Small hospital and clinic laboratories want full blood counts on the spot instead of sending samples away.
We need a benchtop hematology analyzer for them: a blood cell counter that also sorts white cells into five kinds.

1. Volume is about 1,000 a year. It sells as a mid-priced instrument, so cost matters, but not ahead of dependable results.
2. It may be up to 300 mm wide and 450 mm high. It must stand on a 600 mm deep bench with its connections behind it.
3. It may weigh up to 30 kg, and two people must be able to lift it by hand.
4. It samples from open 13 x 75 mm tubes (74 mm deep inside) that the operator holds. It draws 20 µL, repeatable within 1 %, with carry-over between samples of at most 1 %.
5. It counts red cells, platelets and white cells, and measures hemoglobin.
6. The blood must reach the farthest place of use within 3 s of the draw.
7. It uses our diluent (salt water), sheath, lyse and detergent. White cells are prepared for sorting with sheath reagent at 37 °C, in rooms of 15 to 30 °C.
8. Reagent and waste lines connect by luer fittings, and the waste container's level switch by BNC. Our push-on tubing may see at most 150 kPa.
9. The start control sits by the tube and works with a gloved hand at 5 N or less. It must survive a 50 N push.
10. It needs a colour touch display with a picture at least 180 mm wide, printing on 57 mm paper, USB and Ethernet.
11. It runs on 100 to 240 V through an IEC C13 cord, rated 150 W. Leaked liquid must not reach mains parts.
12. A technician must reach the liquid system from one side with hand tools. Outside surfaces are wiped daily with disinfectant.

**Design reasoning**

## What the blood count demands

A 1 % error on 20 µL is 0.2 µL, and that sets the metering. The 3 s limit sets the probe's speed. Salt water, 37 °C and mains power in one narrow case set the layout.

Apertures alone sort white cells only by size, into three groups. Five kinds need light scatter as well. The instrument therefore has two counting baths with ruby apertures (100 µm for white cells, 70 µm for red), a photometer on the white bath, and a laser flow cell fed from a separate mixing cup.

## Three bays in 260 mm

Two upright plates divide the case.

- **Right, 93 mm:** probe, baths, syringe barrels, valves and liquid ports.
- **Middle, 100 mm:** syringe motors, chambers and optical bench.
- **Left, 61 mm:** the three largest boards, power supply and mains inlet.

The display settles the width. A 7 inch panel is lit over only about 154 mm. A 10.4 inch panel is lit over 211 mm, and its 236 mm body fits the 260 mm case.

The tube guide, cup and two baths stand in one line from front to rear, 162 mm from first to last.

| Choice | Taken | Alternative | Why it loses |
|---|---|---|---|
| Probe travel | straight rail | swinging arm | The radius is at least 81 mm. With half a motor and half a cup it needs 116 mm of bay. That fits a 300 mm case, but costs 23 mm of width and puts the vessels on an arc |
| Probe lift | toothed belt | the syringes' 2 mm screw | Even using the full 3 s it must average 84 mm/s, or 2,500 rpm |
| Metering | three syringes | one 16 mm syringe | One full motor step moves 2.0 µL, a tenth of the sample |

## Getting the probe to the right place

The lift strokes 88 mm at 150 mm/s and the traverse runs at 200 mm/s. Up, across and down takes 0.59 + 0.81 + 0.59 = 2.0 s, or about 2.2 s with ramps at 2 m/s².

The tube guide is a funnel with a shoulder. The shoulder stops the tube's rim so that the lowered tip stands 2 mm over the bottom. Raised, the tip sits 3 mm inside the wash block, which rinses the outside of the probe and draws the rinse away.

The motors count steps from a home gate. A second gate on the carriage reads a strip with a 3 mm notch at each of the four stations, and the controller lowers the probe only when it sees one.

| Axis | Needed | Available |
|---|---|---|
| Traverse | 1 kg × 2 m/s² = 2 N, plus drag | 0.28 N m / 6.37 mm = 44 N |
| Lift | 0.07 kg = 0.7 N, plus seal drag | a quarter of the current: 11 N |
| Diluent syringe | 0.15 N/mm² × 201 mm² = 30 N, plus seal | 0.2 N m × 2π / 2 mm × 0.25 = 157 N |

The traverse guide is 18 mm wide. The lift's peak push of 15 N at the probe, 49 mm out from the rail's base, makes 0.7 N m, which is 41 N across the rail's width.

The lift runs at 0.3 A to spare the probe, a 1.6 mm tube with a 0.6 mm bore. At full depth 115 mm hangs below its collar. Held sideways by a tube's round bottom, it buckles at about 90 N. If the tip can skid, that falls to about 11 N, less than the motor's peak of 15 N. The lift's current must therefore be lowered further, and this case tested.

## Metering 20 µL

The pistons are 2.5, 8 and 16 mm in diameter with 50 mm stroke: 245 µL for sample, 2.5 mL for lyse and 10 mL for diluent. A full step of the 2 mm screw is 0.01 mm, or 0.05 µL on the sample piston, so 1 % is four steps.

Each piston floats in its slider's arm, and the barrel alone guides it. The float has 0.25 mm of end play, worth 1.2 µL, so the controller must take it up before metering.

The piston stands 52.5 mm beside its screw. If the drive stalls at 314 N (0.4 N m), the 8 mm thick, 32 mm wide arm sees 314 × 41 / 341 = 38 MPa where it leaves the slider. A preloaded ball guide takes the tilting moment. In such a stall that is 314 × 52.5 mm = 16.5 N m, and the diluent piston's 11 mm sideways offset adds 3.5 N m. Together they exceed the 19 N m or so that guides of this size are rated for, so the syringe motors' current must be limited beforehand, as far as seal drag allows.

A sensor in the diluent line stops the syringe at 150 kPa.

## Keeping the reaction at 37 °C

The cup's acrylic wall is 7 mm thick and passes only about 0.04 W/K, too little to heat a cold dose quickly. One aluminium jacket therefore holds both the cup and a reservoir of sheath reagent. The reagent arrives warm, and the jacket only has to keep it so. A second heated block keeps 6 mL of diluent warm.

## Materials and processes at 1,000 a year

This volume pays for injection moulds on shaped plastic pieces, but not for stamping dies on some forty different sheets.

| Pieces | Material | Process and what it asks |
|---|---|---|
| Chassis plates | stainless 304, mostly 1.5 and 2 mm | laser and bend; hardened pressed-in nuts, because 304 is too hard for ordinary ones |
| Covers | steel DC01, 1 mm | laser, bend, spot-welded hooks, powder coat |
| Front shell | ABS V0, 3.5 mm | moulded; 0.6° draft, melted-in inserts |
| Carriage and rail plates | aluminium 5052-H32 | laser, bent where needed, anodised |
| Probe holder, sliders, mounts, optical base | aluminium 6061-T6 | milled, anodised |
| Cup and baths | acrylic | turned from rod, clear for the photometer |
| Lyse and diluent barrels | PPSU | moulded, with drafted bores, so a ring backs each O-ring |
| Sample barrel | acetal | milled; thread, seal seat and guide bore cut in one set-up |
| Chambers, drip trays | PP | moulded |

Motors, guides, belts, valves, pumps, optics modules, display and printer are bought.

## The start bar

The bar hangs on a pin and is 41 mm wide. Its spring (0.12 N/mm, compressed 8.3 mm) gives 1.0 N at 54 mm from the pin, and its switch takes at most 1 N at 90 mm. A hood on the shell covers the bar to 32 mm below the pin, still beside the tube, which ends at 40 mm. A push there needs (54 + 90) / 32 = 4.5 N, and one at the lower edge 144 / 98 = 1.5 N. Without the hood and with a spring of 4.0 N, the spring alone would take 6.2 N at 35 mm. Two posts stop the bar before the switch's plunger runs out of travel. Pushed with 50 N at mid-height, the ABS channel sees about 50 × 88 / 4 / 90 = 12 MPa.

## Wires and tubes that move

One 10 mm chain loops above the rail. It carries the lift motor's cable, two sensor cables and three tubes. Elsewhere nearly all tubes and leads cross the plates in grommets or past a trimmed edge. The 100 V aperture leads have plugs of a wider pitch, so they can't enter the photodiode sockets. Heaters and level switch have plugs of a series that nothing else here uses, each with its own number of ways. With common plugs a heater could enter a motor socket, where it would have only its thermal fuse against overheating, and the level switch could enter the sockets of fan and air pump.

## Building and opening it

1. Press in nuts and posts, then screw feet and partition to the base.
2. Fit the baths, then the syringe unit, built and leak-tested aside.
3. Fit the probe arm as one unit.
4. Fit the board plate with chambers and optics, then boards, supply and frames.
5. Fit valves, pump, tubes, harness and top rails. Seal the board plate's six holes round their leads with silicone, then fit the front.
6. Prime, aim the optics and calibrate, then close the covers.

For service, three rear screws free the right panel. It slides back off its hooks and exposes syringes, baths and valves. The cup, and the baths behind their shield cover, slide out sideways once strap, tubes and leads are off.

## Check against the brief

The model below still lacks two pressure sensors, the wet bay's rim and drain, a closed foot on the board plate, lower currents for lift and syringes, and full access from one side. All five hold up its release.

| Target | Verdict |
|---|---|
| 300 × 450 mm, 600 mm bench | size met: 260 × 428 mm, about 510 mm deep over the ports, leaving 90 mm behind; connections met: the data sockets stand upright in the rear frame, over 130 mm above the mains wires; in the left side, their cables would leave beside the instrument |
| 30 kg | about 25 kg estimated; to be weighed |
| Lifting by hand | to be tested: the base's turned-in edges see about 35 MPa, and the feet's 44 mm posts leave 40 mm under them for a whole hand; posts of 18 mm would leave only 14 mm for fingers |
| 20 µL within 1 %, carry-over 1 % | resolution suffices; both to be tested |
| Cell counts, hemoglobin, five kinds | provided for; accuracy to be tested |
| 3 s | met by calculation: 2.2 s |
| 37 °C | to be tested at 15 and 30 °C room temperature, as nothing cools the jacket |
| Luer and BNC connections | met: five luer ports, one BNC socket |
| 150 kPa | missed: of the three syringes' lines only the diluent's has a sensor, so a blocked lyse or sample line can exceed it. Both need such a sensor. The diluent's stop must be set below the limit by sensor error and overrun, and the dosing and waste pumps' pressure against a blocked line checked. The valve strips are full, so places and tubes for the two have to be worked out, and the effect on the sample's metering must be tested |
| Start at 5 N, survive 50 N | start met by calculation: 4.5 N at the hood's edge, 1.5 N at the bar's lower edge; both and the 50 N push (12 MPa) to be tested |
| Display, paper, data | met: 211 mm picture for the 180 mm asked, 57 mm paper, USB and Ethernet |
| Mains, 150 W | C14 inlet; the supply gives 24 V × 6.25 A = 150 W, but its losses would then come on top; the loads have to be added up and the draw measured |
| Leaks away from mains | missed in part: two plates shield them from the wet bay, but its floor needs a rim and a drain, whose way round pump, rear post and low tubes has to be worked out. Only one plate shields them from the chambers and heater, so its cable holes are sealed round their leads; the 4 mm gaps under its two ends, the rear one round its earth wire, and the 3 mm slit behind its lower rear edge must be closed too. The fan's air then reaches the supply only over the plate's top and through the front shell, so its cooling must be tested, as must the shielding |
| Service from one side | missed in part: chambers, heater and flow cell lie behind the right-hand plate. To ask the buyer: may these be reached from a second side, where boards or chain tray must then make way, or is a wider, newly laid out case wanted? |
| Disinfectant | to be tested, mainly on the bar's acrylic lens |
| Mid-priced | not costed; parts and labour have to be priced, and the buyer asked for a target |

There are two more weak spots, and both stay open. No axis has an encoder, so a few lost steps show only at a gate. The controller must check the sample syringe there after each sample, or that drive needs an encoder. The optics hood's corners are open by about 1.4 mm; they need flaps, and stray light must then be checked.

design.py (build123d, millimetres) builds the pieces and their assembly, and ends with product, the parts list, where each made piece names the folder of its shop programs. Its other words: bodies: what moves as one, the first standing still; joins: how the copies of a body hold; joints: a tree, each at 0 in the pose drawn; stops: copies that meet at the end of a range; couples: gears, screws, belts and cables; followers: pushed along until they touch; springs: their two ends; cables: drawn only; order: each copy with the way it comes from, and how far; show: about six seconds of the product at work; yearly: how many are made in a year; spec: the ratings, loads, sizes and flows of such a product; drives: what moves each axis; tools: tool points with their payload; unit: two parts of one bought reducer or screw. Part 1 of 6:

FILE: design.py
"""Five-part benchtop hematology analyzer: a two-axis probe arm and three syringe drives in a sheet-metal case.

x runs to the right, y to the rear from the seam behind the front shell, z up from a plane that lies RISE over the bench.
Case and chassis pieces share that datum; the pieces of the mechanisms have their own.
"""
import functools
import math

from build123d import *


# ---------------------------------------------------------------- case
WIDTH, HEIGHT, DEPTH = 260, 402, 394
HALF = WIDTH / 2
SKIRT = 15  # lower edge of the covers
EDGE_R = 16  # upper long edges
EAVE = HEIGHT - EDGE_R - 2  # seam between top cover and side panels
SEAM = 0.3
SKIN, THIN, PLATE = 1, 1.5, 2  # sheet thicknesses
RETURN = 12.5  # rear flange of the side panels
PORT_NOTCH, INLET_NOTCH = (59, 71), (-73, 78)  # inner corners of the rear panel's cut-outs
HOOK_WIDTH, HOOK_STEP, HOOK_Y = 16, 4.9, 22
HOOK_Z, HOOK_X = (110, 290), (-60, 60)
HOOK_SEAT, REST_Y = (34, 8), 306  # tab of the front frame under each side hook: reach, height; a third hook stands on the floor
VENT, VENT_PITCH, VENT_AT = (40, 3), (50, 8), (280, 320)  # left side
SOCKETS, SOCKETS_AT = (92, 22), (-92, 280)  # data sockets, upright in the rear frame

# ---------------------------------------------------------------- front shell
WALL, DRAFT = 3.5, 0.6
SCREEN_TILT, SCREEN_AT, HEAD_HEIGHT = 8, (0, -90, 294), 208
CHIN, CHIN_R, CHIN_BACK = (-74, 148), 12, 146.5
RECESS_Y, RECESS_R, SKIRT_R = -36, 20, 5
PANEL_TILT, PRINTER_AT = -4, (-43.5, -97, 90)
PANEL_SPAN, PANEL_RIGHT, PANEL_R = (-63.5, 87.5), (39.5, 45), 16
PANEL_BACK = 184  # where the panel's top would meet the seam
HEAD_EDGE, PANEL_EDGE, RECESS_EDGE, COVE = 1.5, 4, 2.5, (3, 6)  # rounded front edges; the blend between panel and chin, outside and inside
TAB_SPANS, TAB_LENGTH, TAB_THICK = ((41, 176), (204, 371)), 19, 2.4
GLASS, GLASS_R, GLASS_THICK, GLASS_ROOM = (250, 200), 12, 2, 1
TAPE, LEDGE, TAIL_X = 1, 3, -106
LIT = (211.2, 158.4)
DISPLAY, DISPLAY_HOLES = (236, 177, 8), (220, 160)
CARRIER_EAR, CARRIER_BOSS_X, BOSS_D = 11, 90, 8
BEZEL, BEZEL_SUNK, BEZEL_PROUD = 85, 1.5, 1.2
PRINTER_BODY, PRINTER_DEEP, PRINTER_DRAW = 76, 56, 1
DOOR_WIDTH, DOOR_TOP, DOOR_HINGE = 78, 27, (0, -37.5, 0.2)
PROBE_X, SAMPLING_Y = 87, -56
PROBE_HOLE, GUIDE_D, GUIDE_Z = 25, 28, (147.6, 151.4, 183)  # well in the chin: its mouth, collar and top
GUIDE_MOUTH, GUIDE_FUNNEL, GUIDE_BORE, GUIDE_WAY = 23, 30, 16, 6  # for a 13 x 75 tube to ISO 6710
TUBE_INSIDE, TIP_GAP = 74, 2  # the tube's inner depth, and the probe's height over its bottom
BAR_WIDTH, BAR_SPAN, BAR_R, BAR_PROUD = 41, (40, 145), 8, 1.5
LIGHT, LIGHT_Z = (24, 3.5), 59
BAR_WALL, BAR_PIVOT, BAR_SWING = 2, (PROBE_X, -27, 138), 1.7
BAR_BRACKET_Y, BAR_EAR_X, BAR_PIN_D = -14, 21, 3
BAR_SPRING_Z, BAR_SPRING_D, BAR_SPRING_WIRE, BAR_SPRING_FREE = 84, 7, 0.4, 28
BAR_HOOD, BAR_HOOD_WALL, BAR_HOOD_ROOM = 106, 3, 0.7  # the shell covers the bar down to this height; its wall there, and the gap before the bar
BAR_SKIRT, BAR_STOP = 4.5, (15.5, 50)
SWITCH_Z, SWITCH_TRAVEL, SWITCH_RANGE = 48, 1.6, 2.5

# ---------------------------------------------------------------- chassis
FLOOR, SOLE, BASE_HALF = 36, 16, 128.5
GRIP_Z, GRIP_WIDTH, GRIP_Y = SKIRT - 1, 15, (45, 357)  # the base's flanges turn inward under the side panels, to carry it by
WALL_FOOT_Y, WALL_TABS_Y, WALL_TAB = (38, 365), (28, 375), 12  # foot flange and locating tabs of partition and board plate
FOOT_D, FOOT_WEB, FOOT_POST_D, FEET = 20, 5, 18, ((-115, 115), (27, 375))
RISE = 26  # the bench lies so far under z = 0, which lets a whole hand under the base's flanges
FRAME_HALF, FRAME_TOP, FLANGE = HALF - WALL, HEIGHT - WALL, 20
BACK = DEPTH - SKIN - PLATE  # inner face of the rear frame
PARTITION_X, PARTITION_STEP = 36, (196, 270)  # its wet face; the notch that the lift motor travels in
BOARD_X = -68  # outer face of the board plate
ARM_WINDOW = ((-26, 114), (178, 380))
BRACE_Z, BRACE_LEG, POST_Y, POST_TOP = 195, 12, 341, 349
RAIL_LOW = 375
SILL_SCREWS_X = (99, -110)  # small screws in the base's rear flange
PORT_X, PORT_Z = (110, 92, 74), (62, 47)
INLET, INLET_CUT, INLET_AT = (30, 33), (27.2, 31.2), (-101.5, 58)  # IEC 60320 C14 with fuse drawer
ROCKER, ROCKER_CUT, ROCKER_AT = (9.6, 21), (6.8, 19.2), (-79.5, 58)
FAN, FAN_AT, EARTH_AT, BOND_AT = 60, (-28, 250), (-99, 338), (-113, 290)

# ---------------------------------------------------------------- motors, belts and home sensors
MOTOR, MOTOR_LENGTH, MOTOR_HOLES, MOTOR_PILOT, SHAFT_D, SHAFT_LENGTH = 42.3, 40, 31, 22, 5, 24  # NEMA 17
MOTOR_TORQUE, FAST_TORQUE, MOTOR_HOLDING = 0.28, 0.2, 0.4  # N m on 24 V at 300 rpm, at 600 rpm and standing
MOTOR_AMPS, LIFT_AMPS = 1.2, 0.3
TEETH, BELT_PITCH, BELT_WIDTH, BELT_BACK = 20, 2, 6, 0.7  # GT2
PULLEY_D = TEETH * BELT_PITCH / math.pi - 0.51
BELT_R = PULLEY_D / 2 + BELT_BACK / 2
CLAMP, CLAMP_SCREW = (14, 16, 9.5), 4.5
SENSOR_BOARD, SENSOR_HOLES, SENSOR_EYE, PCB = (30, 18), ((-10, -5), (-10, 5)), 8, 1.6
FLAG, FLAG_HOLES, FLAG_REACH = (24, 9), ((4, -5.5), (11, -5.5)), 3  # at home a flag reaches so far past its gate's beam

# ---------------------------------------------------------------- probe arm; the carriage's y runs from the probe
PARKED_Y, LIFT = 106, 88
TRAVERSE_OVERRUN, LIFT_OVERRUN = 3, 2  # from the last working place to the stop, at both ends
TRAVERSE = PARKED_Y - SAMPLING_Y
TRAVERSE_FACE, TRAVERSE_Y, TRAVERSE_Z = PARTITION_X + PLATE, (-68, 199), (234, 300)
RAIL_Z, WIDE_RAIL, WIDE_BLOCK, WIDE_HOLES, WIDE_PITCH = 286, (18, 6), (51, 30, 12), (24, 23), 30  # MGW9H
SLIM_RAIL, SLIM_BLOCK, SLIM_HOLES, SLIM_PITCH = (9, 6.5), (29, 20, 10), (10, 15), 20  # MGN9C
BLOCK_THREAD = 3  # depth of the M3 holes in both guide blocks
BELT_X, BELT_Z, DRIVE_Y, TRAVERSE_SPAN = 45, 255, -45, 225
MOTOR_SPACER, SPACER_D, SPACER_BORE, BUFFER_D, BUFFER_HIGH, HOME_Z = 14, 8, 3.2, 8, 9, 224
STATION_Z, STATION_EYE_Y, STATION_NOTCH, STATION_STRIP = 214, 83, (3, 6.5), (12.5, 12.5)  # notched strip: its gate on the carriage, its notches and its legs
CARRIAGE_X, CARRIAGE_THICK = TRAVERSE_FACE + WIDE_BLOCK[2], 3
CARRIAGE_FACE, CARRIAGE_Y, CARRIAGE_Z, CARRIAGE_REACH = CARRIAGE_X + CARRIAGE_THICK, (17, 80), (196, 355), 105
BLOCK_Y, CLAMP_Y, FLAG_Y = 54, 38, 27
LIFT_RAIL_Y, LIFT_BLOCK_Z, LIFT_BELT_X, LIFT_MOTOR_Z, LIFT_SPAN, LIFT_EYE_Y = 24, 308, 73.5, 328, 125, 5
HOLDER_X, HOLDER_THICK = CARRIAGE_FACE + SLIM_BLOCK[2], 5.5
GUARD_Y = (26, 42)
PROBE_D, PROBE_BORE, PROBE_TIP, PROBE_LENGTH, COLLAR_D = 1.6, 0.6, 189, 139, 5
PROBE_POINT = (0.9, 3)  # the taper at its tip: diameter, length
WASH_D, WASH_HEAD, WASH_CAP, WASH_DROP, WASH_SCREW, WASH_PORTS = 12, (26, 6), 3, 13, 9, (-5.5, -10)
WASH_PLAY, WASH_LIFT, WASH_SLEEVE = 1, 0.1, (3.5, 2.6)  # the block floats on the probe: its play across and under the washers, and the sleeves on its screws
WASH_PILOT, WASH_WAY = (8, 1.5), 1.7  # the cap's spigot, and its bore for the probe
STUB = (2, 0.4, 11)  # tube stub: diameter, wall, length
CHAIN_X, CHAIN_D, CHAIN_FLOOR, CHAIN_Y, CHAIN_ANCHOR = 0, 10, 296, 66, 150

# ---------------------------------------------------------------- syringes
DRIVES_Y, BARRELS_Y, PISTONS_D, PISTONS_DOWN = (220, 263, 306), (230, 260, 295), (2.5, 8, 16), (5, 25, 18)
STROKE, ARM_TOP, BARREL_X, SEALS_Z = 50, 147, 62.5, (180, 165, 165)
SCREW_X, SCREW_D, SCREW_LEAD = 10, 8, 2  # Tr8 x 2
MOUNT, MOUNT_SCREW, SLIDER, ARM_THICK = (52, 42, 10), 8, (32, 40), 8
LONG_BLOCK, LONG_HOLES = (39.9, 20, 10), (16, 15)  # MGN9H with preload
RAIL_PLATE_Y, RAIL_PLATE, SLIDER_FLAG_Y = (199, 339), 4, 21
PISTON_HOLE, SPOOL_D, SPOOL_FLANGE, SPOOL_PLAY = 6.8, 5, (9, 1.5), 0.25  # a piston floats in its arm by 0.9 mm and 28 mrad; the controller takes up the end play before it meters
SYRINGE_PLATE, SYRINGE_WINDOW = ((196, 341), (46, 262)), ((197, 340), (76, 232))
PISTON_LENGTH, SAMPLE_PISTON, BARREL_WALL, BARREL_BORE, BARREL_LUGS, WEB = 75, 88, 4, 62, (13, 55), 3
GLAND_LENGTH, GLAND_WALL, GLAND_HEAD = 12, 3, 4  # the threaded collar under each seal, and the head of its nut
GLAND_THREADS, GLAND_PLAY, GUIDE_RING = dict(zip(PISTONS_D, ((8, 0.75), (14, 1), (22, 1)))), 0.1, 2
SAMPLE_BLOCK, SAMPLE_LUGS, SAMPLE_STAND = (21, 24, 64), 8, 16
SAMPLE_SEAT, SAMPLE_ROOM, SAMPLE_INLET_Z, PORT_THREAD = (5.5, 2), (4.2, 16), 18, (5, 5)  # seat of the seal; bore and its floor; flushing inlet; M5
SQUEEZE = 0.8  # share of an O-ring's cord that is left

# ---------------------------------------------------------------- baths, valves, pump and chambers
CUP_Y, BATHS_Y = 21, (68, PARKED_Y)
BATH_TOP, BATH_D, BATH_RIM, BATH_LENGTH, APERTURE_DEPTH = 170, 24, (28, 6), 90, 62
RIM_CHAMFER, INLET_ASIDE, INLET_SLOPE, INLET_GRIP = 4, 6, 45, 5  # the inlets point down and along the wall, which their jets meet 18 under the rim
CAP_THREAD, CAP_D, CAP_LENGTH, CAP_RELIEF, CAP_NECK = (8, 0.75), 12, 16, (4.5, 6), 6.8  # M8 x 0.75
CAP_ROOM, LANCE_GAP, LANCE_LENGTH, OUTLET_RISE = (3.2, 11), 9, 19, 45  # rear chamber; the rinsing tube ends beside its outlet, which points upward
APERTURES_D, RUBY_D, RUBY_DISH = (0.1, 0.07), 6.4, 1.2  # white and red cells
APERTURE_WAY, ELECTRODE_D, ELECTRODE_LENGTH = 2.5, 2, 17
TERMINAL, SOLDER_CUP = (9, 5), (1.6, 2)  # collar on each electrode, and the hole for its lead
HB_Z, HB_THICK, HB_EYE, LED_BORE = 125, 16, 5, 3.05
HOLDER_WIDTH, BATH_HOLDER_THICK, HOLDER_REACH, STRAP = 36, 10, 12.5, 3
SHIELD_Y, SHIELD_Z, SHIELD_X, SHIELD_WAY = (42, 135), (56, 180), 112, 18
CLIP_X, CLIPS_Y, CLIP_LANES, CLIP_LANE, CLIP_WALL, CLIP_WIDTH = 46, (127, 93, 49), 4, 3.2, 1.2, 8  # saddles that keep the reagent tubes down on the shield
VALVES, VALVE_PITCH, VALVE_STAND, STRIP = 5, 24, 35, (140, 36)
VALVE_ROWS, VALVE_COLUMNS = ((272, 296), (272, 334)), ((168, 112), (362, 142), (362, 284))
TRAY_Z, TRAY_Y, TRAY_X = 356, (196, 370), 110
TRAY_WAY, TRAY_WAYS_X, TRAY_WAYS_PITCH, BUS_WAY = 15, 51, 38, (372, 376)  # for the coils' leads, and for the cables that cross behind the optics' hood
PUMP_AT, PUMP_BASE, PUMP_PLATE, DAMPER = (96, 235), (44, 126), (38, 106), (10, 12, 6)
AIR_PUMP, AIR_PUMP_FOOT, AIR_PUMP_AT = (24, 52, 30), (44, 12, 3), (-25, 335)
CHAMBERS_X, CHAMBERS_Y, CHAMBER, CHAMBER_Z = -28, (46, 100, 154), (44, 76), 140  # vacuum, waste and air
DRIP_TRAY, DRIP_WALL, DRIP_AT = (80, 162, 8), 1.5, (-24, 102)  # under the chambers and the heater, and under the optical bench
HEATER, HEATER_AT, HEATER_STAND = (60, 38, 20), (100, 205), 16
HEATER_TUBE, HEATER_TUBE_Y, CARTRIDGE, CARTRIDGE_Y = (14, 1), -9.5, (6, 30), 4.5
JACKET, JACKET_Z, JACKET_BORES, RISER_WAY = ((-41, 15), 30, 32), 96, (-31, -18), 8  # heated block round the cup; its reservoir and cartridge; the hole in the holder above it
METER_X, METER_Y, METER_Z, METER_EYES = 110.5, 329, (204, 280), (222, 254)
METER_TUBE, METER_HOLE = (4, 3), 7  # 0.23 ml between the gates

# ---------------------------------------------------------------- optical bench and electronics
SHELF_Z, SHELF_Y = 262, (198, 368)
BENCH, BENCH_AT, BEAM, POST, OPTIC_D, CELL_WAY, HOOD = (72, 150, 8), (-16, 283), 18, (26, 16, 30), 12, 12, 52
OPTIC_SHIFT, ADJUSTERS_Y, DOWEL = 1.2, 4.5, (3, 8)  # how far the adjusting screws move a module to each side
GLAND_PLATE, GLAND_PLATE_X, HOOD_SLOT = (30, 10, 35), -8, (23, 41)  # angles that carry the grommets of tubes and leads, and the slots over them in the hood
SUPPLY, SUPPLY_AT, SUPPLY_PLATE = (159, 97, 30), (240, 110), (160, 122)
BOARDS = {"drive": (170, 120), "main": (150, 110), "analog": (120, 90), "valve": (170, 50), "light": (44, 30), "sensor": SENSOR_BOARD, "meter": (64, 24)}
CANS, CAN_WALL = {"amplifier": ((50.8, 38.1, 5.1), (-30, 12)), "converter": ((38.1, 25.4, 6), (23, -19))}, 0.2  # screens on the analog board: size and place
BOARDS_AT, BOARD_STAND = {"drive": (285, 290), "main": (95, 325), "analog": (85, 185)}, 8
CABLE_HOLES, CABLE_HOLE_D = ((178, 200), (180, 290), (60, 250), (290, 195), (110, 100)), 30
TUBE_HOLES, TUBE_HOLE_D = ((181, 189), (357, 58), (357, 246), (357, 296), (283, 293), (176, 84), BUS_WAY), 22  # in the partition
PLUGS = {  # sockets on each board
    "drive": {"power": (66, 50), **{f"motor {k + 1}": (-58 + 24 * k, 52) for k in range(5)}, **{f"sensor {k + 1}": (-77, 42 - 11 * k) for k in range(6)},
              "meter": (-77, -27), "cup heater": (-26, -38),
              **{name: (-60 + 17 * k, -52) for k, name in enumerate(("link", "analog", "bar", "level", "valves", "pump", "heater", "fan"))},
              **{name: (77, -36 + 16 * k) for k, name in enumerate(("air pump", "line pressure", "air pressure"))}},
    "main": {"link": (66, 0), "analog": (20, 47), "sockets": (-15, 47), "printer": (-50, 47), "display": (-66, -15), "touch": (-66, 20)},
    "analog": {"power": (30, -37), "bus": (-5, -37), **{name: (-42 + 21 * k, 37) for k, name in enumerate(("white", "red", "lamp", "hemoglobin", "vacuum"))},
               **{name: (52, -20 + 18 * k) for k, name in enumerate(("laser", "forward", "side"))}},
    "valve": {"bus": (0, -19), **{f"valve {k + 1}": (-72.2 + 7.6 * k, 17) for k in range(20)}, **{f"valve {k + 21}": (x, -19) for k, x in enumerate((-48, -40, 40, 48))}},
    "light": {"bar": (0, 10)},
    "sensor": {"home": (-1.5, 0)},
    "meter": {"gates": (0, 0)},
}
PLUG_HEIGHT = 7

CLEAR = {2: 2.4, 2.5: 2.9, 3: 3.4, 4: 4.5}
CLINCH_D = {3: 4.2, 4: 5.4}  # holes for self-clinching nuts
STANDOFF_D, INSERT_D, SINK_D, LEAD_IN, GLUE_GAP = 4.2, 4, 6.72, 0.5, 0.05


# ================================================================ drawing aids
WAYS = {"+X": (1, 0, 0), "-X": (-1, 0, 0), "+Y": (0, 1, 0), "-Y": (0, -1, 0), "+Z": (0, 0, 1), "-Z": (0, 0, -1)}
UP = (Align.CENTER, Align.CENTER, Align.MIN)
DOWN = (Align.CENTER, Align.CENTER, Align.MAX)
CUT = Mode.SUBTRACT


def tan(degrees):
    return math.tan(math.radians(degrees))


def about(middle, size):
    return middle - size / 2, middle + size / 2


def grid(first, second):
    return [(a, b) for a in first for b in second]


def seats(way, level, points):
    """Places whose z points along way, on the plane at level; each point gives the other two coordinates."""
    k = "XYZ".index(way[1])
    return [Plane((*p[:k], level, *p[k:]), x_dir=(0, 1, 0) if k == 0 else (1, 0, 0), z_dir=WAYS[way]).location for p in points]


def sunk(places, depth):
    return [place * Pos(0, 0, -depth) for place in places]


def across(axis, level):
    """The sketch plane across an axis; it shows the other two coordinates."""
    return {"X": Plane.YZ.offset(level), "Y": Plane.XZ.offset(-level), "Z": Plane.XY.offset(level)}[axis]


def prism(sketch, axis, span, mode=Mode.ADD, taper=0):
    """Extrudes a sketch from span[0] to span[1] along an axis."""
    way = Vector(WAYS["+" + axis]) * (1 if span[1] > span[0] else -1)
    return extrude(across(axis, span[0]) * sketch, abs(span[1] - span[0]), dir=way, taper=taper, mode=mode)


def outline(points, radius=0):
    """A polygon with rounded corners; a third number in a point is that corner's own radius."""
    turn = sum(a[0] * b[1] - b[0] * a[1] for a, b in zip(points, [*points[1:], points[0]]))
    with BuildSketch(mode=Mode.PRIVATE) as sketch:
        Polygon(*[p[:2] for p in points][::1 if turn > 0 else -1], align=None)
        for p in points:
            if r := p[2] if len(p) > 2 else radius:
                fillet(sketch.vertices().sort_by_distance((*p[:2], 0))[0], r)
    return sketch.sketch


def rect(first, second, radius=0):
    return outline([(first[0], second[0]), (first[1], second[0]), (first[1], second[1]), (first[0], second[1])], radius)


def discs(points, d):
    with BuildSketch(mode=Mode.PRIVATE) as sketch:
        with Locations(*points):
            Circle(d / 2)
    return sketch.sketch


def slots(points, length, width, angle=0):
    with BuildSketch(mode=Mode.PRIVATE) as sketch:
        with Locations(*points):
            SlotOverall(length, width, rotation=angle)
    return sketch.sketch


def block(x, y, z, mode=Mode.ADD):
    with Locations((min(x), min(y), min(z))):
        Box(abs(x[1] - x[0]), abs(y[1] - y[0]), abs(z[1] - z[0]), align=Align.MIN, mode=mode)


def beside(path, gaps):
    """The path moved to its left, each leg by its own gap."""
    legs = [(Vector(b) - Vector(a)).normalized() for a, b in zip(path, path[1:])]
    left = [Vector(-leg.Y, leg.X) for leg in legs]
    moves = [left[0] * gaps[0]]
    for m, n, g, h in zip(left, left[1:], gaps, gaps[1:]):
        moves.append(Vector(g * n.Y - h * m.Y, h * m.X - g * n.X) / m.cross(n).Z)
    moves.append(left[-1] * gaps[-1])
    return [(p[0] + move.X, p[1] + move.Y) for p, move in zip(path, moves)]


def bent(axis, path, span, t, radius=None):
    """Bent sheet along an axis. The path is one of its faces; the metal lies to the left of it, or to the right if t is negative."""
    radius = radius or abs(t)
    other = beside(path, [t] * (len(path) - 1))
    near, far = [path[0]], [other[0]]
    for a, b, c, q in zip(path, path[1:], path[2:], other[1:]):
        outside = (Vector(b) - Vector(a)).cross(Vector(c) - Vector(b)).Z * t > 0
        near.append((*b, radius + abs(t) * outside))
        far.append((*q, radius + abs(t) * (not outside)))
    prism(outline([*near, path[-1], other[-1], *far[::-1]]), axis, span)


def turned(profile, mode=Mode.ADD):
    """Revolves a half section of (radius, z) about z."""
    return revolve(Plane.XZ * outline(profile), Axis.Z, mode=mode)


def solid(shape):
    """The half section under a turned outline."""
    return [(0, shape[0][1]), *shape, (0, shape[-1][1])]


def pegs(places, d, length, mode=Mode.ADD):
    with Locations(*places):
        Cylinder(d / 2, length, align=UP, mode=mode)


def posts(places, d, length, taper=1, mode=Mode.ADD):
    """Drafted pegs: d is the diameter at the place, and they grow toward their root, length below it."""
    with Locations(*places):
        Cone(d / 2 + length * tan(taper), d / 2, length, align=DOWN, mode=mode)


def holes(places, d, depth=2 * PLATE):
    """Holes that reach depth to both sides of their places."""
    with Locations(*places):
        Hole(d / 2, depth)


def bores(places, d, depth):
    """Holes that go only down from their places."""
    with Locations(*places):
        Cylinder(d / 2, depth, align=DOWN, mode=CUT)


def lead_in(places, d):
    """Chamfers the mouths of bores."""
    with Locations(*places):
        Cone(d / 2 - LEAD_IN, d / 2 + LEAD_IN, 2 * LEAD_IN, align=DOWN, mode=CUT)


def leaning(origin, tilt):
    return Plane(origin, x_dir=(1, 0, 0), z_dir=(0, -1, tan(tilt)))


def side_view(plane, up, out=0):
    point = plane.from_local_coords((0, up, out))
    return point.Y, point.Z


# ================================================================ places of screws and fittings
# A screw's place is the middle of the face that it bears on; z points to its head.
SCREEN, PANEL = leaning(SCREEN_AT, SCREEN_TILT), leaning(PRINTER_AT, PANEL_TILT)
DISPLAY_FRONT = -(GLASS_THICK + TAPE + LEDGE)
DISPLAY_BACK = DISPLAY_FRONT - DISPLAY[2]
CARRIER_TOP, CARRIER_FOOT = (side_view(SCREEN, s * (DISPLAY[1] / 2 + 1), DISPLAY_BACK) for s in (1, -1))
CARRIER_BOSSES = [place for (y, z), s in ((CARRIER_TOP, 1), (CARRIER_FOOT, -1)) for place in seats("+Y", y, grid((-CARRIER_BOSS_X, CARRIER_BOSS_X), [z + s * 6.5]))]
DISPLAY_POINTS = grid(about(0, DISPLAY_HOLES[0]), about(0, DISPLAY_HOLES[1]))
BAR_BOSSES = seats("+Y", BAR_BRACKET_Y, grid(about(PROBE_X, 58), (54, 120)))
SPRING_PILOT = seats("-Y", BAR_BRACKET_Y + THIN, [(PROBE_X, BAR_SPRING_Z)])
BAR_STOPS = seats("-Y", BAR_BRACKET_Y + THIN, grid(about(PROBE_X, 2 * BAR_STOP[0]), BAR_STOP[1:]))
LIGHT_BOARD_POINTS = [(-18, 9), (18, 9)]
LIGHT_BOARD_AT = seats("-Y", BAR_BRACKET_Y + THIN + 1.6, [(PROBE_X, LIGHT_Z - 4)])[0]
PRINTER_POINTS = [(-20, 0), (20, 0)]
SHELL_SCREWS = [place for way, s in (("+X", 1), ("-X", -1)) for place in seats(way, s * (HALF - WALL + TAB_THICK - 0.1), grid([9.5], (72, 334)))]

FLANGE_X, EDGE_X = HALF - 7.5, HALF - RETURN - 4.8
ROWS_Z = (23, 199, EAVE - 8)
TOP_SCREWS = seats("+Y", DEPTH, grid((-EDGE_X, 0, EDGE_X), [EAVE + 6.5]))
RIGHT_SCREWS, LEFT_SCREWS = (seats("+Y", DEPTH, grid([s * FLANGE_X], ROWS_Z)) for s in (1, -1))
REAR_SCREWS = seats("+Y", DEPTH, [*grid((-EDGE_X, 0, EDGE_X), ROWS_Z[2:]), (EDGE_X, ROWS_Z[1]), (EDGE_X, 82), (-EDGE_X, 176), (-EDGE_X, 282), *grid((51, -62), ROWS_Z[:1])])
COVER_SCREWS = TOP_SCREWS + RIGHT_SCREWS + LEFT_SCREWS + REAR_SCREWS
SILL_SCREWS = seats("+Y", BACK + PLATE, grid(SILL_SCREWS_X, ROWS_Z[:1]))

# chassis
FOOT_SEATS, FOOT_POST = seats("-Z", SOLE - RISE, grid(*FEET)), FLOOR - PLATE - SOLE + RISE
FOOT_POST_SCREWS = seats("+Z", FLOOR, grid(*FEET))
PARTITION_SCREWS = seats("+Z", FLOOR + PLATE, grid([PARTITION_X - 12], (45, 140, 350)))
BOARD_PLATE_SCREWS = seats("+Z", FLOOR + PLATE, grid([BOARD_X - 10], (45, 150, 350)))
FRONT_FOOT_SCREWS = seats("-Z", FLOOR - PLATE, grid((-96, 0, 96), [12]))
FRONT_WALL_SCREWS = seats("-Y", 0, [*grid([PARTITION_X - 12], (60, 160)), *grid([BOARD_X + 12], (60, 215, 370))])
REAR_FOOT_SCREWS = seats("+Z", FLOOR + PLATE, grid((-45, 0), [BACK - 10]))
REAR_WET_SCREWS = seats("+X", PARTITION_X + PLATE, grid([BACK - 9], (112, 300, 345)))
REAR_DRY_SCREWS = seats("-X", BOARD_X, grid([BACK - 9], (112, 215, 345)))
RAIL_SCREWS = seats("+Z", FRAME_TOP, grid((-105, 105), (12, BACK - 10)))
POST_FOOT_SCREW = seats("-Z", FLOOR - PLATE, [(FRAME_HALF - 28, POST_Y + 14)])
POST_STUD, = seats("-Y", BACK + PLATE, [(FRAME_HALF - 12, POST_TOP - 18)])
BRACE_SCREWS = seats("+X", FRAME_HALF, grid((12, POST_Y + 6), [BRACE_Z - 7]))
SIDE_HOOKS = [*grid([HOOK_Y], HOOK_Z), (REST_Y, FLOOR + HOOK_WIDTH / 2)]
HOOKS = {"right": [Plane((HALF - SKIN, *p), x_dir=(0, 0, 1), z_dir=(-1, 0, 0)).location for p in SIDE_HOOKS],
         "left": [Plane((SKIN - HALF, *p), x_dir=(0, 0, -1), z_dir=(1, 0, 0)).location for p in SIDE_HOOKS],
         "top": [Plane((x, HOOK_Y, HEIGHT - SKIN), x_dir=(-1, 0, 0), z_dir=(0, 0, -1)).location for x in HOOK_X]}
*PORT_SEATS, LEVEL_SEAT = seats("+Y", BACK + PLATE, [*grid(PORT_X[:2], PORT_Z), *grid(PORT_X[2:], PORT_Z[::-1])])
INLET_SEAT, ROCKER_SEAT = seats("+Y", BACK + PLATE, [INLET_AT, ROCKER_AT])
FAN_POINTS = grid(about(0, 50), about(0, 50))
FAN_SEAT, EARTH_SEAT, BOND_SEAT = seats("+Z", FLOOR, [FAN_AT, EARTH_AT, BOND_AT])
AIR_PUMP_SEAT, DRIP_SEAT = seats("+Z", FLOOR, [AIR_PUMP_AT, DRIP_AT])
AIR_PUMP_POINTS = [(x, 0) for x in about(0, AIR_PUMP_FOOT[0] - 9)]
EARTH_TABS = [*seats("-Z", HEIGHT - SKIN, [(-84, 330)]), *seats("-X", HALF - SKIN, [(316, 120)]), *seats("+X", SKIN - HALF, [(300, 190)]),
              *seats("-Y", DEPTH - SKIN, [(-20, 150)])]  # on top cover, right, left and rear panel
SOCKETS_SEAT = seats("+Y", BACK, [SOCKETS_AT])[0] * Rot(0, 0, 90)
SOCKETS_POINTS = [(s * (SOCKETS[0] / 2 + 6), 0) for s in (-1, 1)]


def on(place, points, z=0):
    """Places on a piece that stands at place."""
    return [place * Pos(*point, z) for point in points]


def under(place, points, z=0):
    return [place * seat for seat in seats("-Z", z, points)]


def facing(origin, x_dir, z_dir):
    return Plane(origin, x_dir=WAYS[x_dir], z_dir=WAYS[z_dir]).location


# probe arm
MOTOR_POINTS = grid(about(0, MOTOR_HOLES), about(0, MOTOR_HOLES))
PARKED = Pos(0, PARKED_Y, 0)
WIDE_LENGTH, SLIM_LENGTH = TRAVERSE + 2 * TRAVERSE_OVERRUN + WIDE_BLOCK[0], LIFT + 2 * LIFT_OVERRUN + SLIM_BLOCK[0]
WIDE_RAIL_AT = facing((TRAVERSE_FACE, PARKED_Y + BLOCK_Y - TRAVERSE / 2, RAIL_Z), "+Y", "+X")
WIDE_RAIL_POINTS = [(k * WIDE_PITCH, 0) for k in range(-3, 4)]
WIDE_POINTS, SLIM_POINTS = (grid(about(0, a), about(0, b)) for a, b in (WIDE_HOLES, SLIM_HOLES))
TRAVERSE_BUFFERS = on(WIDE_RAIL_AT, [(x, 0) for x in about(0, WIDE_LENGTH + BUFFER_D)])
TRAVERSE_DRIVE = facing((TRAVERSE_FACE, DRIVE_Y, BELT_Z), "+Y", "+X")
TRAVERSE_MOTOR_AT = TRAVERSE_DRIVE * Pos(0, 0, -PLATE - MOTOR_SPACER)
TRAVERSE_BELT_AT = TRAVERSE_DRIVE * Pos(0, 0, BELT_X - TRAVERSE_FACE)
IDLER_PLATE_AT = TRAVERSE_DRIVE * Pos(TRAVERSE_SPAN, 0)
IDLER_SLOTS = [(-12, -15), (6, -15)]
TRAVERSE_SCREWS = seats("+X", TRAVERSE_FACE, [*grid((20, 92), [BELT_Z]), *grid((56, 114), [TRAVERSE_Z[0] + 7])])
TRAVERSE_SENSOR_AT = facing((PARTITION_X - PCB, SAMPLING_Y + FLAG_Y + FLAG_REACH - SENSOR_EYE, HOME_Z), "+Y", "+X")
NOTCHES_Y = [y + STATION_EYE_Y for y in (SAMPLING_Y, CUP_Y, *BATHS_Y)]
STATION_SCREWS = seats("+X", PARTITION_X + SKIN, grid((40, 96, 170), [STATION_Z + 7.5]))
# on the carriage
WIDE_BLOCK_AT = facing((TRAVERSE_FACE, BLOCK_Y, RAIL_Z), "+Y", "+X")
TRAVERSE_CLAMP_AT = facing((CARRIAGE_X, CLAMP_Y, BELT_Z + BELT_R), "-Y", "-X")
CLAMP_POINTS = [(0, -CLAMP_SCREW), (0, CLAMP_SCREW)]
TRAVERSE_FLAG_AT = facing((CARRIAGE_X, FLAG_Y, HOME_Z), "+Y", "-X")
STATION_SENSOR_AT = facing((CARRIAGE_FACE + PCB, STATION_EYE_Y - SENSOR_EYE, STATION_Z), "+Y", "-X")
SLIM_RAIL_AT = facing((CARRIAGE_FACE, LIFT_RAIL_Y, LIFT_BLOCK_Z - LIFT / 2), "+Z", "+X")
SLIM_RAIL_POINTS = [((k - 2.5) * SLIM_PITCH, 0) for k in range(6)]
LIFT_BUFFER = on(SLIM_RAIL_AT, [((SLIM_LENGTH + BUFFER_D) / 2, 0)])
LIFT_DRIVE = facing((CARRIAGE_FACE, BLOCK_Y, LIFT_MOTOR_Z), "-Z", "+X")
LIFT_MOTOR_AT = LIFT_DRIVE * Pos(0, 0, -CARRIAGE_THICK)
LIFT_BELT_AT = LIFT_DRIVE * Pos(0, 0, LIFT_BELT_X - CARRIAGE_FACE)
LIFT_IDLER_SEAT = LIFT_DRIVE * Pos(LIFT_SPAN, 0)
IDLER_WIDTH = 10
IDLER_SPACER = LIFT_BELT_X - CARRIAGE_FACE - IDLER_WIDTH / 2
GUARD_SCREWS = [*seats("+Z", CARRIAGE_Z[1] + THIN, [(CARRIAGE_REACH - 6, sum(GUARD_Y) / 2)]), *seats("-Z", CARRIAGE_Z[0] - THIN, [(CARRIAGE_REACH - 6, sum(GUARD_Y) / 2)])]
CHAIN_ARM_SCREWS = seats("+Z", CARRIAGE_Z[1] + PLATE, grid((CARRIAGE_X + 14, CARRIAGE_X + 26), [CHAIN_Y]))
WASH_AT = Pos(PROBE_X, 0, CARRIAGE_Z[0] + CARRIAGE_THICK)
WASH_POINTS = [(-WASH_SCREW, 0), (WASH_SCREW, 0)]
WASH_STUBS = seats("+Y", WASH_D / 2 - 3, grid([0], WASH_PORTS))
CHAIN_TRAY_SCREWS = seats("-X", BOARD_X, grid((40, 150), [CHAIN_FLOOR - 12]))
# on the probe holder, whose origin is the top of the lift block
HOLDER_AT = facing((HOLDER_X, LIFT_RAIL_Y, LIFT_BLOCK_Z), "+Y", "+X")
HOLDER_PROBE = (-LIFT_RAIL_Y, PROBE_X - HOLDER_X)
HOLDER_BOSS = (HOLDER_PROBE[0] - 6, HOLDER_PROBE[0] + 12)
HOLDER_SPAN, HOLDER_ARM, HOLDER_POINTS = (-10, 9), (-4, 8), [point[::-1] for point in SLIM_POINTS]
LIFT_CLAMP_AT = facing((BLOCK_Y - BELT_R - LIFT_RAIL_Y, HOLDER_SPAN[1] - CLAMP[0] / 2, HOLDER_THICK), "+Y", "+Z")
LIFT_FLAG_AT = facing((LIFT_EYE_Y - LIFT_RAIL_Y, HOLDER_SPAN[0] + 4, 0), "+Y", "-Z")
LIFT_EYE_Z = LIFT_BLOCK_Z + LIFT_FLAG_AT.position.Y + FLAG[0] - FLAG_REACH
LIFT_SENSOR_AT = facing((CARRIAGE_X - PCB, LIFT_EYE_Y, LIFT_EYE_Z + SENSOR_EYE), "-Z", "+X")
COLLAR_SEAT, = seats("+Y", HOLDER_ARM[1], [HOLDER_PROBE])
COLLAR_SCREW, = seats("+Z", HOLDER_PROBE[1] + COLLAR_D / 2 + 4, [(HOLDER_PROBE[0], sum(HOLDER_ARM) / 2)])

# syringe drives; their pieces lie about the lead screw, and a slider's z = 0 is the top of its arm
DRIVES = [Pos(SCREW_X, y, 0) for y in DRIVES_Y]
SLIDER_TOP = SLIDER[1] - ARM_THICK
FOOT_MOUNT_TOP, MOTOR_MOUNT_Z = ARM_TOP - STROKE - ARM_THICK, ARM_TOP + SLIDER_TOP
MOTOR_MOUNTS, FOOT_MOUNTS = ([drive * Pos(0, 0, z) for drive in DRIVES] for z in (MOTOR_MOUNT_Z, FOOT_MOUNT_TOP - MOUNT[2]))
SLIDERS = [drive * Pos(0, 0, ARM_TOP - down) for drive, down in zip(DRIVES, PISTONS_DOWN)]
MOUNT_HOLES, MOUNT_BACK_HOLES = (seats(way, s * MOUNT[0] / 2, grid((-MOUNT_SCREW, MOUNT_SCREW), [MOUNT[2] / 2])) for way, s in (("+X", 1), ("-X", -1)))
RAIL_FACE, SLIDER_FRONT, ARM_TIP = -MOUNT[0] / 2, 11.5, BARREL_X - SCREW_X + 8
SLIDER_BACK, SLIDER_MIDDLE = RAIL_FACE + LONG_BLOCK[2], SLIDER_TOP - SLIDER[1] / 2
SYRINGE_RAIL_LENGTH, SYRINGE_RAIL_POINTS = MOTOR_MOUNT_Z - FOOT_MOUNT_TOP - 1, [((k - 1.5) * SLIM_PITCH, 0) for k in range(4)]
SYRINGE_RAILS = [drive * facing((RAIL_FACE, 0, (MOTOR_MOUNT_Z + FOOT_MOUNT_TOP) / 2), "+Z", "+X") for drive in DRIVES]
LONG_BLOCK_AT, LONG_POINTS = facing((RAIL_FACE, 0, SLIDER_MIDDLE), "+Z", "+X"), grid(*(about(0, pitch) for pitch in LONG_HOLES))
SLIDER_SCREWS = on(LONG_BLOCK_AT, LONG_POINTS, SLIDER_FRONT - RAIL_FACE)
SLIDER_FLAG_AT = facing((SLIDER_BACK, SLIDER_FLAG_Y, SLIDER_TOP - 1 - FLAG[0]), "+Z", "-X")
SYRINGE_SENSORS = [drive * facing((RAIL_FACE - RAIL_PLATE - PCB, SLIDER_FLAG_Y, MOTOR_MOUNT_Z - 1 - FLAG_REACH - SENSOR_EYE), "+Z", "+X") for drive in DRIVES]
NUT_POINTS = [(-8, 0), (8, 0)]
PISTON_POINTS = [(BARREL_X - SCREW_X, barrel - drive) for barrel, drive in zip(BARRELS_Y, DRIVES_Y)]
PISTON_WASHER = 0.8
PISTONS = [slider * Pos(*point, PISTON_WASHER) for slider, point in zip(SLIDERS, PISTON_POINTS)]
BARRELS = [Pos(BARREL_X, y, z) for y, z in zip(BARRELS_Y, SEALS_Z)]
SYRINGE_SCREWS = seats("+X", TRAVERSE_FACE, grid((241.5, 284.5), (SYRINGE_PLATE[1][0] + 5.5, SYRINGE_PLATE[1][1] - 6)))


def barrel_lugs(d):
    return seats("+X", WEB / 2, grid(about(0, d + 2 * BARREL_WALL + 7), BARREL_LUGS))


BARREL_SCREWS = [barrel * lug for barrel, d in zip(BARRELS[1:], PISTONS_D[1:]) for lug in barrel_lugs(d)]
BARREL_STANDOFFS = sunk(BARREL_SCREWS, BARREL_X + WEB / 2 - PARTITION_X)
SAMPLE_HOLES = seats("+X", SAMPLE_BLOCK[0] / 2, grid((-SAMPLE_LUGS, SAMPLE_LUGS), BARREL_LUGS))
SAMPLE_SCREWS = [BARRELS[0] * hole for hole in SAMPLE_HOLES]
SAMPLE_STANDOFFS = sunk(SAMPLE_SCREWS, SAMPLE_BLOCK[0] + SAMPLE_STAND)
SAMPLE_PORTS = [Pos(0, 0, SAMPLE_BLOCK[2]), *seats("+X", SAMPLE_BLOCK[0] / 2, [(0, SAMPLE_INLET_Z)])]

# baths
VESSELS = [Pos(PROBE_X, y, BATH_TOP) for y in (CUP_Y, *BATHS_Y)]
BATH_HOLDERS = [vessel * Pos(0, 0, -BATH_RIM[1] - BATH_HOLDER_THICK) for vessel in VESSELS]
BATH_HOLDER_HOLES = seats("-X", PARTITION_X + SKIN - PROBE_X, grid((-8, 8), [5]))
BATH_HOLDER_SCREWS = [holder * hole for holder in BATH_HOLDERS for hole in sunk(BATH_HOLDER_HOLES, -SKIN - PLATE)]
STRAP_AT, = seats("+X", HOLDER_REACH, [(0, BATH_HOLDER_THICK / 2)])
STRAP_POINTS = [(y, 0) for y in about(0, (HOLDER_WIDTH + BATH_D) / 2)]
BATH_SET_SCREW, = seats("+X", BATH_D / 2 + 5, [(0, BATH_HOLDER_THICK / 2)])
INLET_X = -math.sqrt(((BATH_RIM[0] - RIM_CHAMFER) / 2) ** 2 - INLET_ASIDE ** 2)
INLET_MOUTHS = [Pos(INLET_X, y, -RIM_CHAMFER / 2) * Rot(0, INLET_SLOPE - 90, 0) for y in (INLET_ASIDE, -INLET_ASIDE)]  # in the middle of the rim's chamfer
BATH_STUBS, INLET_DEPTH = sunk(INLET_MOUTHS, INLET_GRIP), 11
APERTURE_SEAT, = seats("-X", -6.5, [(0, -APERTURE_DEPTH)])
BATH_ELECTRODE, = seats("+X", 3, [(0, -APERTURE_DEPTH)])
GASKET, GASKET_SQUEEZED, RUBY = 1, 0.8, 0.5
SEAL_STACK = RUBY + 2 * GASKET_SQUEEZED
BOSS_LENGTH = SEAL_STACK + CAP_RELIEF[1]
CAP_OUTLET, = seats("+X", CAP_ROOM[0] / 2, [(0, CAP_ROOM[1] - 1.5)])
TERMINAL_SCREW, = seats("+Y", ELECTRODE_D / 2 + 4, [(0, TERMINAL[1] / 2)])
TERMINAL_CUP, = seats("-Y", -TERMINAL[0] / 2, [(0, TERMINAL[1] / 2)])
HB_AT = Pos(PROBE_X, BATHS_Y[0], HB_Z)
HB_EYES = [Rot(0, 0, turn) * seats("+X", BATH_D / 2 + 6, [(0, HB_EYE)])[0] for turn in (0, 180)]
HB_SET_SCREW, = seats("+X", BATH_D / 2 + 4, [(0, HB_THICK - 4)])
SHIELD_SCREWS = seats("+X", PARTITION_X + 2 * SKIN, grid((SHIELD_Y[0] - 5, SHIELD_Y[1] + 5), (70, 135)))
SHIELD_WAYS = [(y, z) for y in BATHS_Y for z in (BATH_TOP - APERTURE_DEPTH, HB_Z + 7)]
CLIPS, CLIP_EAR = seats("+Z", SHIELD_Z[1], grid([CLIP_X], CLIPS_Y)), (CLIP_LANES * CLIP_LANE / 2 + CLIP_WALL + 4, 0)
CLIP_SCREWS = [clip * Pos(*CLIP_EAR, CLIP_WALL) for clip in CLIPS]
JACKET_AT = Pos(PROBE_X, CUP_Y, JACKET_Z)
JACKET_RESERVOIR, JACKET_CARTRIDGE = seats("-Z", 0, grid(JACKET_BORES, [0]))

# valves, pump, chambers, heater and metering tube
STRIP_X = PARTITION_X - PLATE + VALVE_STAND
STRIPS = [*(facing((STRIP_X, *p), "+Y", "+X") for p in VALVE_ROWS), *(facing((STRIP_X, *p), "+Z", "+X") for p in VALVE_COLUMNS)]
STRIP_ENDS = [(x, 0) for x in about(0, STRIP[0] - 10)]
VALVE_POINTS = [((k - VALVES // 2) * VALVE_PITCH, 0) for k in range(VALVES)]
VALVE_HOLES, VALVE_BARBS, VALVE_BODY = [(0, -12), (0, 12)], [(-5, -3), (0, 5), (5, -3)], (20, 30, 20)
STRIP_SEATS = [seat for strip in STRIPS for seat in on(strip, VALVE_POINTS)]
STRIP_NAMES = ("sample", "flush", "inject", "sheath", "diluent", "warm", "bath", "wash", "feed", "line pressure",  # the two rows
               "drain", "bubble", "cup", "load", "suction", "air", "pump", "waste", "rinse", "lyse", "meter", "rinse way", "count", "vent", "dose")  # the three columns
VALVE_SEATS = dict(zip(STRIP_NAMES, STRIP_SEATS))
GAUGE_SEAT, DOSE_SEAT = VALVE_SEATS.pop("line pressure"), VALVE_SEATS.pop("dose")
TRAY_SCREWS = seats("+X", PARTITION_X + THIN, grid((TRAY_Y[0] + 14, TRAY_Y[1] - 28), [TRAY_Z + 22]))
TRAY_WAYS = seats("+Z", TRAY_Z, [(TRAY_WAYS_X, sum(TRAY_Y) / 2 + (k - 1.5) * TRAY_WAYS_PITCH) for k in range(4)])
PUMP_BASE_AT = Pos(*PUMP_AT, FLOOR)
PUMP_PLATE_AT = PUMP_BASE_AT * Pos(0, 0, PLATE + DAMPER[1])
PUMP_BASE_POINTS = grid(about(0, PUMP_BASE[0] - 10), about(0, PUMP_BASE[1] - 10))
DAMPER_POINTS = grid(about(0, PUMP_PLATE[0] - 12), about(0, PUMP_PLATE[1] - 12))
PUMP_SEAT, PUMP_POINTS = PUMP_PLATE_AT * Pos(0, -24, PLATE), [(-9, 0), (9, 0)]
CHAMBERS = [Pos(CHAMBERS_X, y, CHAMBER_Z) * Rot(0, 0, 90) for y in CHAMBERS_Y]
CHAMBER_EARS, CHAMBER_BARBS = [(0, y) for y in about(0, CHAMBER[0] + 12)], [(-8, 0), (8, 0)]
CHAMBER_BRACKET_SCREWS = seats("-X", BOARD_X, grid((35, 150), [CHAMBER_Z - 13]))
HEATER_SEAT = facing((PARTITION_X - HEATER_STAND, *HEATER_AT), "+Z", "-X")
HEATER_POINTS = [(-18, 13.5), (18, 13.5)]
HEATER_STANDOFFS = on(HEATER_SEAT, HEATER_POINTS, -HEATER_STAND)

CARTRIDGE_BORE, HEATER_BORE = seats("+X", HEATER[0] / 2, grid((CARTRIDGE_Y, HEATER_TUBE_Y), [HEATER[2] / 2]))
METER_STANDOFFS = seats("-X", FRAME_HALF, grid([POST_Y + 6], (METER_Z[0] + 12, METER_Z[1] - 12)))
METER_BOARD_AT = facing((METER_X + PCB, METER_Y, sum(METER_EYES) / 2), "-Z", "-X")
METER_GATES, METER_BOARD_POINTS = ([(x, 0) for x in about(0, span)] for span in (METER_EYES[1] - METER_EYES[0], BOARDS["meter"][0] - 10))
METER_AT = Pos(METER_X - 7.5, METER_Y, METER_Z[0])

# optical bench and electronics
SHELF_DRY_SCREWS = seats("-X", BOARD_X, grid((SHELF_Y[0] + 10, SHELF_Y[1] - 28), [SHELF_Z + 8]))
SHELF_WET_SCREWS = seats("+X", PARTITION_X, grid((SHELF_Y[0] + 10, SHELF_Y[1] - 28), [SHELF_Z + 8]))
BENCH_SEAT = Pos(*BENCH_AT, SHELF_Z + DRIP_WALL + DAMPER[1])
BENCH_POINTS = grid(about(0, BENCH[0] - 16), about(0, BENCH[1] - 20))
OPTIC_POSTS = [Pos(*p, BENCH[2]) * Rot(0, 0, turn) for p, turn in (((8, -32), 0), ((8, 36), 180), ((-14, 0), -90))]
POST_POINTS, POST_DOWELS = [(-8, -4), (8, 4)], [(-8, 4), (8, -4)]
CELL_AT, CELL_POINTS, CELL_PORTS = Pos(8, 0, BENCH[2]), [(0, -12), (0, 12)], [(-5.5, 8), (5.5, 8), (0, 27)]  # sample, sheath, outlet
ADJUSTERS = [place for way, s in (("+X", 1), ("-X", -1)) for place in seats(way, s * POST[0] / 2, grid((-ADJUSTERS_Y, ADJUSTERS_Y), [BEAM]))]
POST_SET_SCREW, = seats("+Z", BEAM + OPTIC_D / 2 + 5, [(0, 0)])
HOOD_SCREWS = [place for way, s in (("-Y", -1), ("+Y", 1)) for place in seats(way, s * (BENCH[1] / 2 + SKIN), [(18, BENCH[2] / 2)])]
GLAND_PLATES = [Pos(BENCH[0] / 2, 0, BENCH[2]), Pos(GLAND_PLATE_X, SEAM - BENCH[1] / 2, BENCH[2]) * Rot(0, 0, -90)]  # for the tubes, and for the leads
GLAND_PLATE_POINTS, HOOD_WAY, HOOD_WAYS = grid([3.5 - GLAND_PLATE[1]], about(0, GLAND_PLATE[0] - 7)), 8, seats("+X", -SKIN, CELL_PORTS)
SUPPLY_SEAT, = seats("-X", BOARD_X - PLATE, [SUPPLY_AT])
SUPPLY_POINTS, SUPPLY_PLATE_POINTS = [(-39, 0), (39, 0)], grid(about(0, SUPPLY_PLATE[0] - 30), about(0, SUPPLY_PLATE[1] - 12))
SUPPLY_PLATE_SCREWS = on(SUPPLY_SEAT, SUPPLY_PLATE_POINTS)
BOARD_SEATS = {name: seats("-X", BOARD_X + PLATE - BOARD_STAND, [p])[0] for name, p in BOARDS_AT.items()}
BOARD_SEATS["valve"] = facing((TRAY_X - 30, sum(TRAY_Y) / 2, TRAY_Z + BOARD_STAND), "+Y", "+Z") * Rot(0, 0, 180)


def board_points(name):
    if small := {"sensor": SENSOR_HOLES, "light": LIGHT_BOARD_POINTS, "meter": METER_BOARD_POINTS}.get(name):
        return small
    return grid(*(about(0, size - 10) for size in BOARDS[name])) + [(0, -3)] * (name in ("drive", "valve"))


def board_standoffs(*names):
    return [place for name in names for place in on(BOARD_SEATS[name], board_points(name), -BOARD_STAND)]


def sensor_window(place):
    """For a sensor board that lies against the far side of a plate."""
    extrude(Plane(place) * rect((-5, 14), (-7.7, 7.7), 1), 8, mode=CUT)


def behind(places, grip):
    """The far face of what lies under these places."""
    return [under(place, [(0, 0)], -grip)[0] for place in places]


NUT_WAY = 8  # a hole that clears an M3 nut or head
CLINCHED = {  # the self-clinching nuts in each sheet, by thread
    "Base-1": {4: behind(PARTITION_SCREWS + BOARD_PLATE_SCREWS + REAR_FOOT_SCREWS, 2 * PLATE) + behind([s for s in COVER_SCREWS if s.position.Z < FLOOR], SKIN + PLATE),
               3: behind(on(FAN_SEAT, FAN_POINTS) + on(PUMP_BASE_AT, PUMP_BASE_POINTS) + on(AIR_PUMP_SEAT, AIR_PUMP_POINTS) + on(DRIP_SEAT, BENCH_POINTS), PLATE)},
    "Front frame-1": {4: behind(FRONT_FOOT_SCREWS, 2 * PLATE), 3: behind(SHELL_SCREWS, TAB_THICK - 0.1 + PLATE)},
    "Rear frame-1": {4: behind([s for s in COVER_SCREWS if s.position.Z > FLOOR], SKIN + PLATE) + behind(REAR_DRY_SCREWS, 2 * PLATE), 3: on(SOCKETS_SEAT, SOCKETS_POINTS, PLATE)},
    "Partition-1": {4: behind(FRONT_WALL_SCREWS[:2] + REAR_WET_SCREWS + TRAVERSE_SCREWS, 2 * PLATE),
                    3: behind(SYRINGE_SCREWS + SHIELD_SCREWS, 2 * PLATE) + behind(TRAY_SCREWS, THIN + PLATE) + behind(STATION_SCREWS, SKIN + PLATE)},
    "Board plate-1": {4: behind(FRONT_WALL_SCREWS[2:], 2 * PLATE), 3: behind(SUPPLY_PLATE_SCREWS, 2 * PLATE)},
    "Top rail-1": {4: behind(RAIL_SCREWS[2:], 2 * PLATE)},
    "Top rail-2": {4: behind(RAIL_SCREWS[:2], 2 * PLATE)},
    "Brace-1": {3: behind(BRACE_SCREWS, PLATE + THIN)},
    "Rear post-1": {4: behind(POST_FOOT_SCREW, 2 * PLATE)},
    "Traverse plate-1": {3: behind(on(WIDE_RAIL_AT, WIDE_RAIL_POINTS[::2]) + TRAVERSE_BUFFERS + on(IDLER_PLATE_AT, IDLER_SLOTS), PLATE) + on(TRAVERSE_SENSOR_AT, SENSOR_HOLES, PCB + PLATE)},
    "Idler plate-1": {3: behind([IDLER_PLATE_AT], 0)},
    "Chain tray-1": {3: behind(CHAIN_TRAY_SCREWS, PLATE + THIN)},
    "Chamber bracket-1": {3: behind(CHAMBER_BRACKET_SCREWS, PLATE + THIN) + [ear for chamber in CHAMBERS for ear in under(chamber, CHAMBER_EARS, -THIN)]},
    "Optics shelf-1": {4: behind(SHELF_DRY_SCREWS + SHELF_WET_SCREWS, 2 * PLATE), 3: under(BENCH_SEAT, BENCH_POINTS, -DAMPER[1] - DRIP_WALL - PLATE)},
    "Pump base-1": {3: under(PUMP_BASE_AT, DAMPER_POINTS)},
    "Meter guard-1": {3: on(METER_BOARD_AT, METER_BOARD_POINTS, PCB + THIN)},
    "Shield-1": {3: behind(CLIP_SCREWS, CLIP_WALL + SKIN)},
    "Bar bracket-1": {3: on(LIGHT_BOARD_AT, LIGHT_BOARD_POINTS, PCB + THIN)},
}
NUT_NAMES = {3: "Small clinch nut", 4: "Large clinch nut"}
CLINCH_NUTS = {d: [(sheet, place) for sheet, nuts in CLINCHED.items() for place in nuts.get(d, ())] for d in CLINCH_D}


def clinch_holes(sheet):
    for d, places in CLINCHED[sheet].items():
        holes(places, CLINCH_D[d], PLATE + 0.5)


# ================================================================ front shell and what it carries
def shell_section(foot, top, radii, wall, left=None, right=None):
    """A rounded section between two lines across the shell, each given as (y, z). A side that isn't given lies in the case's drafted flank."""
    rise = Vector(0, top[0] - foot[0], top[1] - foot[1])
    low, high = (HALF - wall + y * tan(DRAFT) for y, _ in (foot, top))
    x0, x1 = ((-low, -high) if left is None else (left + wall,) * 2), ((low, high) if right is None else (right - wall,) * 2)
    r0, r1 = (r - wall for r in radii)
    plane = Plane((0, *foot), x_dir=(1, 0, 0), z_dir=Vector(1, 0, 0).cross(rise))
    return plane * outline([(x0[0], 0, r0), (x1[0], 0, r0), (x1[1], rise.length, r1), (x0[1], rise.length, r1)])


def shell_loft(edge, front, *sections):
    """One of the shell's three forms, with the edges of its front face rounded."""
    with BuildPart(mode=Mode.PRIVATE) as form:
        loft([front, *sections], ruled=True)
        if edge >= 1:
            fillet(form.faces().sort_by_distance(front.bounding_box().center())[0].edges(), edge)
    return form.part
